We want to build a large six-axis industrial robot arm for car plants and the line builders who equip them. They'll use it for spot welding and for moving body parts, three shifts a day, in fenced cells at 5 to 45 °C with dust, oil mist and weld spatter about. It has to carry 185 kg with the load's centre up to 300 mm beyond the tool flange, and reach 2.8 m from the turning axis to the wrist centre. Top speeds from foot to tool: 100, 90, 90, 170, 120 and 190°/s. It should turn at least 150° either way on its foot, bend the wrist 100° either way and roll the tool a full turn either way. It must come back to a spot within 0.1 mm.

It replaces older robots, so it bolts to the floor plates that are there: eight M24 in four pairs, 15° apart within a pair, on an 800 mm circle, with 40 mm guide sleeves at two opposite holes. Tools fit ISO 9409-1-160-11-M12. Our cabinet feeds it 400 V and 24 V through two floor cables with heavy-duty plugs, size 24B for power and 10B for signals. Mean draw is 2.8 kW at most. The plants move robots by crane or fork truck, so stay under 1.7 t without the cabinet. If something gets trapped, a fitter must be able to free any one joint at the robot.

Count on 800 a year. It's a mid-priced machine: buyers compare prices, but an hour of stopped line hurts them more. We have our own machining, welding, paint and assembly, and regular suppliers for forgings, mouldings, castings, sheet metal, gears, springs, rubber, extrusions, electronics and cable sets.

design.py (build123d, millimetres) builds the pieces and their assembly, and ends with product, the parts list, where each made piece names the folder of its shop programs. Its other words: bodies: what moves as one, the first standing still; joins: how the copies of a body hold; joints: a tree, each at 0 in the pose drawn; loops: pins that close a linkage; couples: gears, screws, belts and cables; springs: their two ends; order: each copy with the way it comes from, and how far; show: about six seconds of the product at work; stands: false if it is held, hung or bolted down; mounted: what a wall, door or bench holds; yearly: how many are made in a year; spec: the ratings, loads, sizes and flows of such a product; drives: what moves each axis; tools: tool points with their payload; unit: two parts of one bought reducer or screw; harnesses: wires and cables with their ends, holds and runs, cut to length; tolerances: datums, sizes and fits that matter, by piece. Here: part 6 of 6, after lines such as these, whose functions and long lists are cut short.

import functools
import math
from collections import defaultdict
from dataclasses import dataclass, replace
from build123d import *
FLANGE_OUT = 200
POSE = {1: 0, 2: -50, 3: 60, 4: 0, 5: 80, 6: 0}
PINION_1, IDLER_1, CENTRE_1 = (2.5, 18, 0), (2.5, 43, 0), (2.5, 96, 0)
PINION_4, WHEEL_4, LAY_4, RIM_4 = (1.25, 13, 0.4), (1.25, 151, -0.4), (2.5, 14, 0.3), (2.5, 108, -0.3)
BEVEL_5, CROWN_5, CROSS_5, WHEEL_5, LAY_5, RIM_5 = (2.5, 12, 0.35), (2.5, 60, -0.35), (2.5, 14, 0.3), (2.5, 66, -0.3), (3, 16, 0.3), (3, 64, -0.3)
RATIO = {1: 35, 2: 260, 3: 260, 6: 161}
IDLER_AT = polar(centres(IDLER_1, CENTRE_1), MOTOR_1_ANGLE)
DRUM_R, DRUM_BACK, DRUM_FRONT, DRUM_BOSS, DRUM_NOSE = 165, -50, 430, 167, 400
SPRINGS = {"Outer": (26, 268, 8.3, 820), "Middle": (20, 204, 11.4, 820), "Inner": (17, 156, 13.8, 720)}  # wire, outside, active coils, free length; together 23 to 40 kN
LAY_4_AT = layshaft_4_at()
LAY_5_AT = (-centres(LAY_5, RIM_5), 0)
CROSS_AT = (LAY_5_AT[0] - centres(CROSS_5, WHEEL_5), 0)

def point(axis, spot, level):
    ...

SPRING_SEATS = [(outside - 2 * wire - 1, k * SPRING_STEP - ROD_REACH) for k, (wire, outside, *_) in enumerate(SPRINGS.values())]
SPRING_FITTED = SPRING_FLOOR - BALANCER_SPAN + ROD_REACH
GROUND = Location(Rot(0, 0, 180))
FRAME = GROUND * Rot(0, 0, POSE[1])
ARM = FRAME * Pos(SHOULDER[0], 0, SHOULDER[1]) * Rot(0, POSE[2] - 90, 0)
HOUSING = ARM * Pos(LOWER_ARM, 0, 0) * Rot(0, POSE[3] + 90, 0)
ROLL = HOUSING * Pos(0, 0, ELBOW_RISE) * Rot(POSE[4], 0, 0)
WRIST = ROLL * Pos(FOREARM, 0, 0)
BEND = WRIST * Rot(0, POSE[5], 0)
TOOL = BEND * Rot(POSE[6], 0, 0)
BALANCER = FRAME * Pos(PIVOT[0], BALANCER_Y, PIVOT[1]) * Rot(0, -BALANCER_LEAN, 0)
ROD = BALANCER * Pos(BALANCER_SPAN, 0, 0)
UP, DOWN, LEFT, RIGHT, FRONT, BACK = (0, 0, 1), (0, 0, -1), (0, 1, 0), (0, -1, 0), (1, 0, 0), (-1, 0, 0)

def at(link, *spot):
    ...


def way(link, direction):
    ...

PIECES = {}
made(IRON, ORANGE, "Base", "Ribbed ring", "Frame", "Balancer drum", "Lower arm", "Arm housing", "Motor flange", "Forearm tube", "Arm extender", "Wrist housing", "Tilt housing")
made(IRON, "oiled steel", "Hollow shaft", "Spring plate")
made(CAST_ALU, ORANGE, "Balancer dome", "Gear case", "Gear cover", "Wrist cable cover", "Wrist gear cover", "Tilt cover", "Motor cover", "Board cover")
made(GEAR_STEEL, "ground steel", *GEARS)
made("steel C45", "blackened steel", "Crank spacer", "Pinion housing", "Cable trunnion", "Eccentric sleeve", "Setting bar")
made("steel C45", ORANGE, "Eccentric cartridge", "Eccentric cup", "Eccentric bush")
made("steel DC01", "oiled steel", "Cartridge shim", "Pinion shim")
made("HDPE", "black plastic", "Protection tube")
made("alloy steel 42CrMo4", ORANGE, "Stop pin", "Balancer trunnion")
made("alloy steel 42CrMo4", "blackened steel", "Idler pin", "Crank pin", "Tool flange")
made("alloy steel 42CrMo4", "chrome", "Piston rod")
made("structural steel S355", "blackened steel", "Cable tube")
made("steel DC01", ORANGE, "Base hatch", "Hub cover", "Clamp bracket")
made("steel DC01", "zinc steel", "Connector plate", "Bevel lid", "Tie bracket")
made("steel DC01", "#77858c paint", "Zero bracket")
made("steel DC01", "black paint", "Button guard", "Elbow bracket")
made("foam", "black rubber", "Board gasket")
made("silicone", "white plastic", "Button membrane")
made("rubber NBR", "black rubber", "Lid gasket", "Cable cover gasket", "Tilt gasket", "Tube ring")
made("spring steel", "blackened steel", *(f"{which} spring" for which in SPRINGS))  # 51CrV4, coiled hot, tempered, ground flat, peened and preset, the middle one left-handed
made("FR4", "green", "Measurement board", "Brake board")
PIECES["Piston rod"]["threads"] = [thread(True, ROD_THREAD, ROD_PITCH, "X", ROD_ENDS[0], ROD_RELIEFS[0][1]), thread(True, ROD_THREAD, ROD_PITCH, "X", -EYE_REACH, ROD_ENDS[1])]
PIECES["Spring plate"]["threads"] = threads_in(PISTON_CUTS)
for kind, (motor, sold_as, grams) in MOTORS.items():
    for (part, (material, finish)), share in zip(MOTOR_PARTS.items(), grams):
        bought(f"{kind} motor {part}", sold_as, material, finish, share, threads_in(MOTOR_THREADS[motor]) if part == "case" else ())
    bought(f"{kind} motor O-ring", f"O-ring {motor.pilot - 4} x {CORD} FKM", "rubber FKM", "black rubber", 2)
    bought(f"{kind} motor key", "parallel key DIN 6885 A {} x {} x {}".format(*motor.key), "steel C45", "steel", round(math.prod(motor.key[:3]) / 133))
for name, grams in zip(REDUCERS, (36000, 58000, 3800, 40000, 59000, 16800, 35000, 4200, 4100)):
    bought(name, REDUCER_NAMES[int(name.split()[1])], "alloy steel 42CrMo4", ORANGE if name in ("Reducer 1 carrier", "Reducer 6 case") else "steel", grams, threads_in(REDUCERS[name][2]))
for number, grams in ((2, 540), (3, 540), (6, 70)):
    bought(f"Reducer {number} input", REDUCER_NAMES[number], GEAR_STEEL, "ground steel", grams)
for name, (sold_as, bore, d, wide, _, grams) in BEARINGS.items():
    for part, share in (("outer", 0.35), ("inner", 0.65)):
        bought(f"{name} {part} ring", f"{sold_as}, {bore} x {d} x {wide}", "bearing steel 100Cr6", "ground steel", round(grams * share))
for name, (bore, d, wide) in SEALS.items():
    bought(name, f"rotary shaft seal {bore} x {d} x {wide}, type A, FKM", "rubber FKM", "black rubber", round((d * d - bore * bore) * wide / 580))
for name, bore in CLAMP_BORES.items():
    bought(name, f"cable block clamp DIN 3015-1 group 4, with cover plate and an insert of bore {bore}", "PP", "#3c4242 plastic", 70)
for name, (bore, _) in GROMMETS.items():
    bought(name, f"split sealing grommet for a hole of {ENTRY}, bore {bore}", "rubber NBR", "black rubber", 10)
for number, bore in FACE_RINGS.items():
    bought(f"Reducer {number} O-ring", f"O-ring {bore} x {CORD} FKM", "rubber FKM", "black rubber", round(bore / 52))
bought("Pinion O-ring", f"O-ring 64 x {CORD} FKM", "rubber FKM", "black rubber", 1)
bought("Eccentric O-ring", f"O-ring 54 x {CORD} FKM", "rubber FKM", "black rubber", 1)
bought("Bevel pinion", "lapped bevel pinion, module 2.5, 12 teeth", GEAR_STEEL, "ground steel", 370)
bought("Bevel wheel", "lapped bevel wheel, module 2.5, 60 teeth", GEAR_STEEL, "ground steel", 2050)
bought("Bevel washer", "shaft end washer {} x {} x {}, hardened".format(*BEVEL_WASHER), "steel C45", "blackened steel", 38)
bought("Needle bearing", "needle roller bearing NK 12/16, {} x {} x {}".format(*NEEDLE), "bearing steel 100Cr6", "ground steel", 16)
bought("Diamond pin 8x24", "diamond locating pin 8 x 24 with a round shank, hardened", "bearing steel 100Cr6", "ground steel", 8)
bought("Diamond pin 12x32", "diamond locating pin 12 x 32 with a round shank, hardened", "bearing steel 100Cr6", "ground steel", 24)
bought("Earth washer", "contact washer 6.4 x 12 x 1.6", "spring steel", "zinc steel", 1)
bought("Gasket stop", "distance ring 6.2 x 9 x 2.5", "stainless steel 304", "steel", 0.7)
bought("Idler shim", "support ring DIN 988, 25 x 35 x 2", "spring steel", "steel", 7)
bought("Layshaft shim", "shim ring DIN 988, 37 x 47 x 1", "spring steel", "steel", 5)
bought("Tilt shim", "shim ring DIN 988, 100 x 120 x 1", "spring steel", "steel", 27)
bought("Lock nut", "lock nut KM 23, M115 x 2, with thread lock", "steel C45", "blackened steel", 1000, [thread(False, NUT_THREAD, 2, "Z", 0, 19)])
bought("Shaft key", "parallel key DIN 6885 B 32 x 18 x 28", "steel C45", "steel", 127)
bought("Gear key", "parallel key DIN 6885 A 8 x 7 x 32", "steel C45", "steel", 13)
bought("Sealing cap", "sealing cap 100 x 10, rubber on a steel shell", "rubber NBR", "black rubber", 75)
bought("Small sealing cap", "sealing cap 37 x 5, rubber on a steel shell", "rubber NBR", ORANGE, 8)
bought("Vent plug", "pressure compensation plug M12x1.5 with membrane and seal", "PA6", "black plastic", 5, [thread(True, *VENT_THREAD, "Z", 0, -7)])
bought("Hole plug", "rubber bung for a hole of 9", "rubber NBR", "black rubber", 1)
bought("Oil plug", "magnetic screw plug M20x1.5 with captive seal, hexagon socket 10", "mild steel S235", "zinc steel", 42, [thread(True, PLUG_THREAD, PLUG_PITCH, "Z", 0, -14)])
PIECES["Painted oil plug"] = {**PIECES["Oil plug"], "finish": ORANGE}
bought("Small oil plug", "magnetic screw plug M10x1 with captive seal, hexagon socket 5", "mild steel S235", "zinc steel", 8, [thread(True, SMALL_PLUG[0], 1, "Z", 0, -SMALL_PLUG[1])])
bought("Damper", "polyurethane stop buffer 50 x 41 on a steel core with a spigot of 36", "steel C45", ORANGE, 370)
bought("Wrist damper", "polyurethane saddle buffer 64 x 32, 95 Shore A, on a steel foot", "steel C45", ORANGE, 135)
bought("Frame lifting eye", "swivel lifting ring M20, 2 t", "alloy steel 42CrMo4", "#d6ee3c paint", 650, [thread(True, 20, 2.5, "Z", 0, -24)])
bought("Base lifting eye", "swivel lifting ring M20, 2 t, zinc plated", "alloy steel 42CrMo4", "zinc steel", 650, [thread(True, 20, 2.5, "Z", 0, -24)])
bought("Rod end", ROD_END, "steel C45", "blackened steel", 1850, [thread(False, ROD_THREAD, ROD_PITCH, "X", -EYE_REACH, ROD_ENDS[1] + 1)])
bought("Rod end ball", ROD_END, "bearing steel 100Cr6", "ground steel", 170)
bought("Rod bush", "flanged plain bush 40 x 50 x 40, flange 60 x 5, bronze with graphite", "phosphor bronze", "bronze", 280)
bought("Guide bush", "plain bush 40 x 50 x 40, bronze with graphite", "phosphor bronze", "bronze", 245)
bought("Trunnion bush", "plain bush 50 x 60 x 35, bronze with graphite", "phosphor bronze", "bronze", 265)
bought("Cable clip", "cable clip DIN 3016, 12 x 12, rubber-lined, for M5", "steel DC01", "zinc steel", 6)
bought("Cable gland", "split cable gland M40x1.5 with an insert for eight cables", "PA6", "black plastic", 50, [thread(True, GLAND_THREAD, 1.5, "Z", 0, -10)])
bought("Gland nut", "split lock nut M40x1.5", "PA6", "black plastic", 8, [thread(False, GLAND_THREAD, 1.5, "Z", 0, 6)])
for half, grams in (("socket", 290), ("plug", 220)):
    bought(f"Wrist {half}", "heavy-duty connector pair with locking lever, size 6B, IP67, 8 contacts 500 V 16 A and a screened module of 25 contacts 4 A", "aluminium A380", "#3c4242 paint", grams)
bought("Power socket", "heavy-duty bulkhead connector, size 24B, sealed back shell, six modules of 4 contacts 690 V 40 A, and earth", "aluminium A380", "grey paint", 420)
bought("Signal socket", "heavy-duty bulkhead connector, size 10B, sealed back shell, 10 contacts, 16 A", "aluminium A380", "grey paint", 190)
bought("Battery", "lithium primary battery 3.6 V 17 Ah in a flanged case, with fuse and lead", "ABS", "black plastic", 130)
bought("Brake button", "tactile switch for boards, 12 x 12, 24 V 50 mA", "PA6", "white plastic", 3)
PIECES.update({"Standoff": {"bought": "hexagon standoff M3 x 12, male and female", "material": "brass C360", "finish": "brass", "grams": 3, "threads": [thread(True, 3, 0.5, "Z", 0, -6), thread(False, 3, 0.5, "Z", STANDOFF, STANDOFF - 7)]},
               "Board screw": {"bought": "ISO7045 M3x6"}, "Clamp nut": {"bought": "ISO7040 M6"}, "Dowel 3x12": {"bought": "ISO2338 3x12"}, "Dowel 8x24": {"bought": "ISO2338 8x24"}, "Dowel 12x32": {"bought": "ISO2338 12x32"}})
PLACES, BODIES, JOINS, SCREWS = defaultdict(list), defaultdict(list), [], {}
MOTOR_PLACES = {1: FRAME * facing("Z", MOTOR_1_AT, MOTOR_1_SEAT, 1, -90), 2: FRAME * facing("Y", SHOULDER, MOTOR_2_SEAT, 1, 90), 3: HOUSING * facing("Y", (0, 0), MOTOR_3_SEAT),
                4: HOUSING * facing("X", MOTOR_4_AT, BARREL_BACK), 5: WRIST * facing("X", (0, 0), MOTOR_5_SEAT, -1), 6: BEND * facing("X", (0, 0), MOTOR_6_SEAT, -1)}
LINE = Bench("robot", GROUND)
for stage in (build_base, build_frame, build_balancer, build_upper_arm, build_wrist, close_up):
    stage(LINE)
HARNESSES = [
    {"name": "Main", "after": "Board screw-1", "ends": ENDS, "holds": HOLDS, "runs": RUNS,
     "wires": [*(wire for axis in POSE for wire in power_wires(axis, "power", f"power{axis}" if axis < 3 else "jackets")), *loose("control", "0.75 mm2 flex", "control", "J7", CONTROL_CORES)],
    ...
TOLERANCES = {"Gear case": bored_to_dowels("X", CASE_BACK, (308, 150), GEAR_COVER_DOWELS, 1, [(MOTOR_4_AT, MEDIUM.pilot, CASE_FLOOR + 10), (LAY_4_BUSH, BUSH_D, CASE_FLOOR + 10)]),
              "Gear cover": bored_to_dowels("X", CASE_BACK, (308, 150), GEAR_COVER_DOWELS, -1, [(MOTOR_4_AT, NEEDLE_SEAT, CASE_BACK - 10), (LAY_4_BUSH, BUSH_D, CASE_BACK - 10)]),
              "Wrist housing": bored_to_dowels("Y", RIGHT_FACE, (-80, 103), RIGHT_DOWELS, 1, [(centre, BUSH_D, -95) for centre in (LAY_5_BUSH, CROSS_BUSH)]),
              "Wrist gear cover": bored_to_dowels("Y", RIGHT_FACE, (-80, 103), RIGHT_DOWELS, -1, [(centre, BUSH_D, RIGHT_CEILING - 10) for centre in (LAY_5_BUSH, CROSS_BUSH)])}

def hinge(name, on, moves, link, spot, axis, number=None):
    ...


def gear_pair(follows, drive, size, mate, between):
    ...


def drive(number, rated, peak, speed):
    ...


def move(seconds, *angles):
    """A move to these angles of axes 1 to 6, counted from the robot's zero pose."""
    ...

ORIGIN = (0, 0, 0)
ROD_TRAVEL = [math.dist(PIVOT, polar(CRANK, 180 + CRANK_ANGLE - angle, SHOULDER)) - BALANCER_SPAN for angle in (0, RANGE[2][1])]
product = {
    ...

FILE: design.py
    "pieces": PIECES,
    "bodies": dict(BODIES),
    # Bought bushes are drawn at their nominal size, without the oversize that presses them; of the taper bearings, only the layshaft's front one goes in whole
    # The motors come with their pinions, which their maker shrinks in before the rotor meets its bearings
    "joins": JOINS,
    # The ranges are the controller's; the pin of axis 1 and the dampers of axes 2, 3 and 5 meet 0.5 to 3 degrees beyond them.
    "joints": [
        hinge("axis 1", "base", "frame", GROUND, (0, 0, 300), UP, 1),
        hinge("axis 2", "frame", "lower arm", ARM, (0, 25, 0), LEFT, 2),
        hinge("axis 3", "lower arm", "arm housing", HOUSING, (0, -145, 0), LEFT, 3),
        hinge("axis 4", "arm housing", "forearm", ROLL, ORIGIN, FRONT, 4),
        hinge("axis 5", "forearm", "tilt", WRIST, ORIGIN, LEFT, 5),
        hinge("axis 6", "tilt", "flange", BEND, (145, 0, 0), FRONT, 6),
        hinge("centre gear", "frame", "centre gear", FRAME, (0, 0, 320), UP),
        hinge("idler", "frame", "idler", FRAME, point("Z", IDLER_AT, 355), UP),
        hinge("rotor 1", "frame", "rotor 1", MOTOR_PLACES[1], ORIGIN, UP),
        hinge("rotor 2", "frame", "rotor 2", MOTOR_PLACES[2], ORIGIN, UP),
        hinge("rotor 3", "arm housing", "rotor 3", MOTOR_PLACES[3], ORIGIN, UP),
        hinge("layshaft 4", "arm housing", "layshaft 4", HOUSING, point("X", LAY_4_AT, -256), FRONT),
        hinge("rotor 4", "arm housing", "rotor 4", MOTOR_PLACES[4], ORIGIN, UP),
        hinge("layshaft 5", "forearm", "layshaft 5", WRIST, point("Y", LAY_5_AT, -136), LEFT),
        hinge("cross shaft", "forearm", "cross shaft", WRIST, point("Y", CROSS_AT, -120), LEFT),
        hinge("rotor 5", "forearm", "rotor 5", MOTOR_PLACES[5], ORIGIN, DOWN),
        hinge("rotor 6", "tilt", "rotor 6", MOTOR_PLACES[6], ORIGIN, DOWN),
        hinge("balancer", "frame", "balancer", BALANCER, ORIGIN, LEFT),
        {"name": "balancer rod", "type": "slide", "on": "balancer", "moves": "balancer rod", "at": at(BALANCER, DRUM_FRONT, 0, 0), "axis": way(BALANCER, FRONT), "range": ROD_TRAVEL},
    ],
    "loops": [{"between": ["balancer rod", "lower arm"], "at": at(ROD, ORIGIN), "axis": way(ROD, LEFT)}],
    "couples": [
        {"follows": "centre gear", "drive": "axis 1", "ratio": RATIO[1], "between": ["Reducer 1 input-1", "Reducer 1 carrier-1"], "unit": True},
        gear_pair("idler", "centre gear", IDLER_1, CENTRE_1, ["Idler gear-1", "Centre gear-1"]),
        gear_pair("rotor 1", "idler", PINION_1, IDLER_1, ["Pinion 1-1", "Idler gear-1"]),
        *[{"follows": f"rotor {n}", "drive": f"axis {n}", "ratio": RATIO[n], "between": [f"Reducer {n} input-1", f"Reducer {n} carrier-1"], "unit": True} for n in (2, 3, 6)],
        gear_pair("layshaft 4", "axis 4", LAY_4, RIM_4, ["Layshaft 4-1", "Tube gear-1"]),
        gear_pair("rotor 4", "layshaft 4", PINION_4, WHEEL_4, ["Pinion 4-1", "Gear wheel 4-1"]),
        gear_pair("layshaft 5", "axis 5", LAY_5, RIM_5, ["Layshaft 5-1", "Tilt gear-1"]),
        gear_pair("cross shaft", "layshaft 5", CROSS_5, WHEEL_5, ["Cross shaft-1", "Gear wheel 5-1"]),
        gear_pair("rotor 5", "cross shaft", BEVEL_5, CROWN_5, ["Bevel pinion-1", "Bevel wheel-1"]),
    ],
    "springs": [{"copy": f"{which} spring-1", "from": ["balancer", at(ROD, seat + SPRING_FITTED, 0, 0)], "to": ["balancer rod", at(ROD, seat, 0, 0)]} for which, (_, seat) in zip(SPRINGS, SPRING_SEATS)],
    # Rated: the motor's torque times the ratio, less the losses, up to the motor's rated speed; the top speeds are reached at part load.
    # With the load, axis 2 carries up to 12800 N m, of which the balancer leaves its drive 5700 at worst; axis 3 carries up to 5400.
    # The balancer's offset pull and the rated torque of axis 1 tilt reducer 2 with 12600 N m; its bearings take twice their rating in a stop.
    "drives": [drive(1, 4400, 10500, 100), drive(2, 6300, 15000, 90), drive(3, 5800, 11000, 90), drive(4, 1200, 2000, 170), drive(5, 1200, 2000, 120), drive(6, 600, 1200, 190)],
    "tools": [{"on": "Tool flange-1", "at": at(TOOL, FLANGE_OUT, 0, 0), "payload_kg": 185}],  # the load's centre may lie 300 beyond the flange
    "harnesses": HARNESSES,  # the main one is drawn in before its split clamps, glands and grommets are closed
    "order": LINE.steps,
    "tolerances": TOLERANCES,
    "show": [move(1.6, -50, 15, 5, 0, 70, -50), move(0.9, -50, 45, 12, 0, 33, -50), move(1.3, 10, -5, -20, 90, -40, 120), move(1.4, 70, 35, 5, 0, 50, 320), move(1.8, *POSE.values())],
    "stands": False,
    "mounted": ["Base-1"],  # on eight M24 anchors, inside a fenced cell: the links aren't guarded against hands
    "spec": {"grams": 1310000, "watts": 2800, "volts": 400},
}
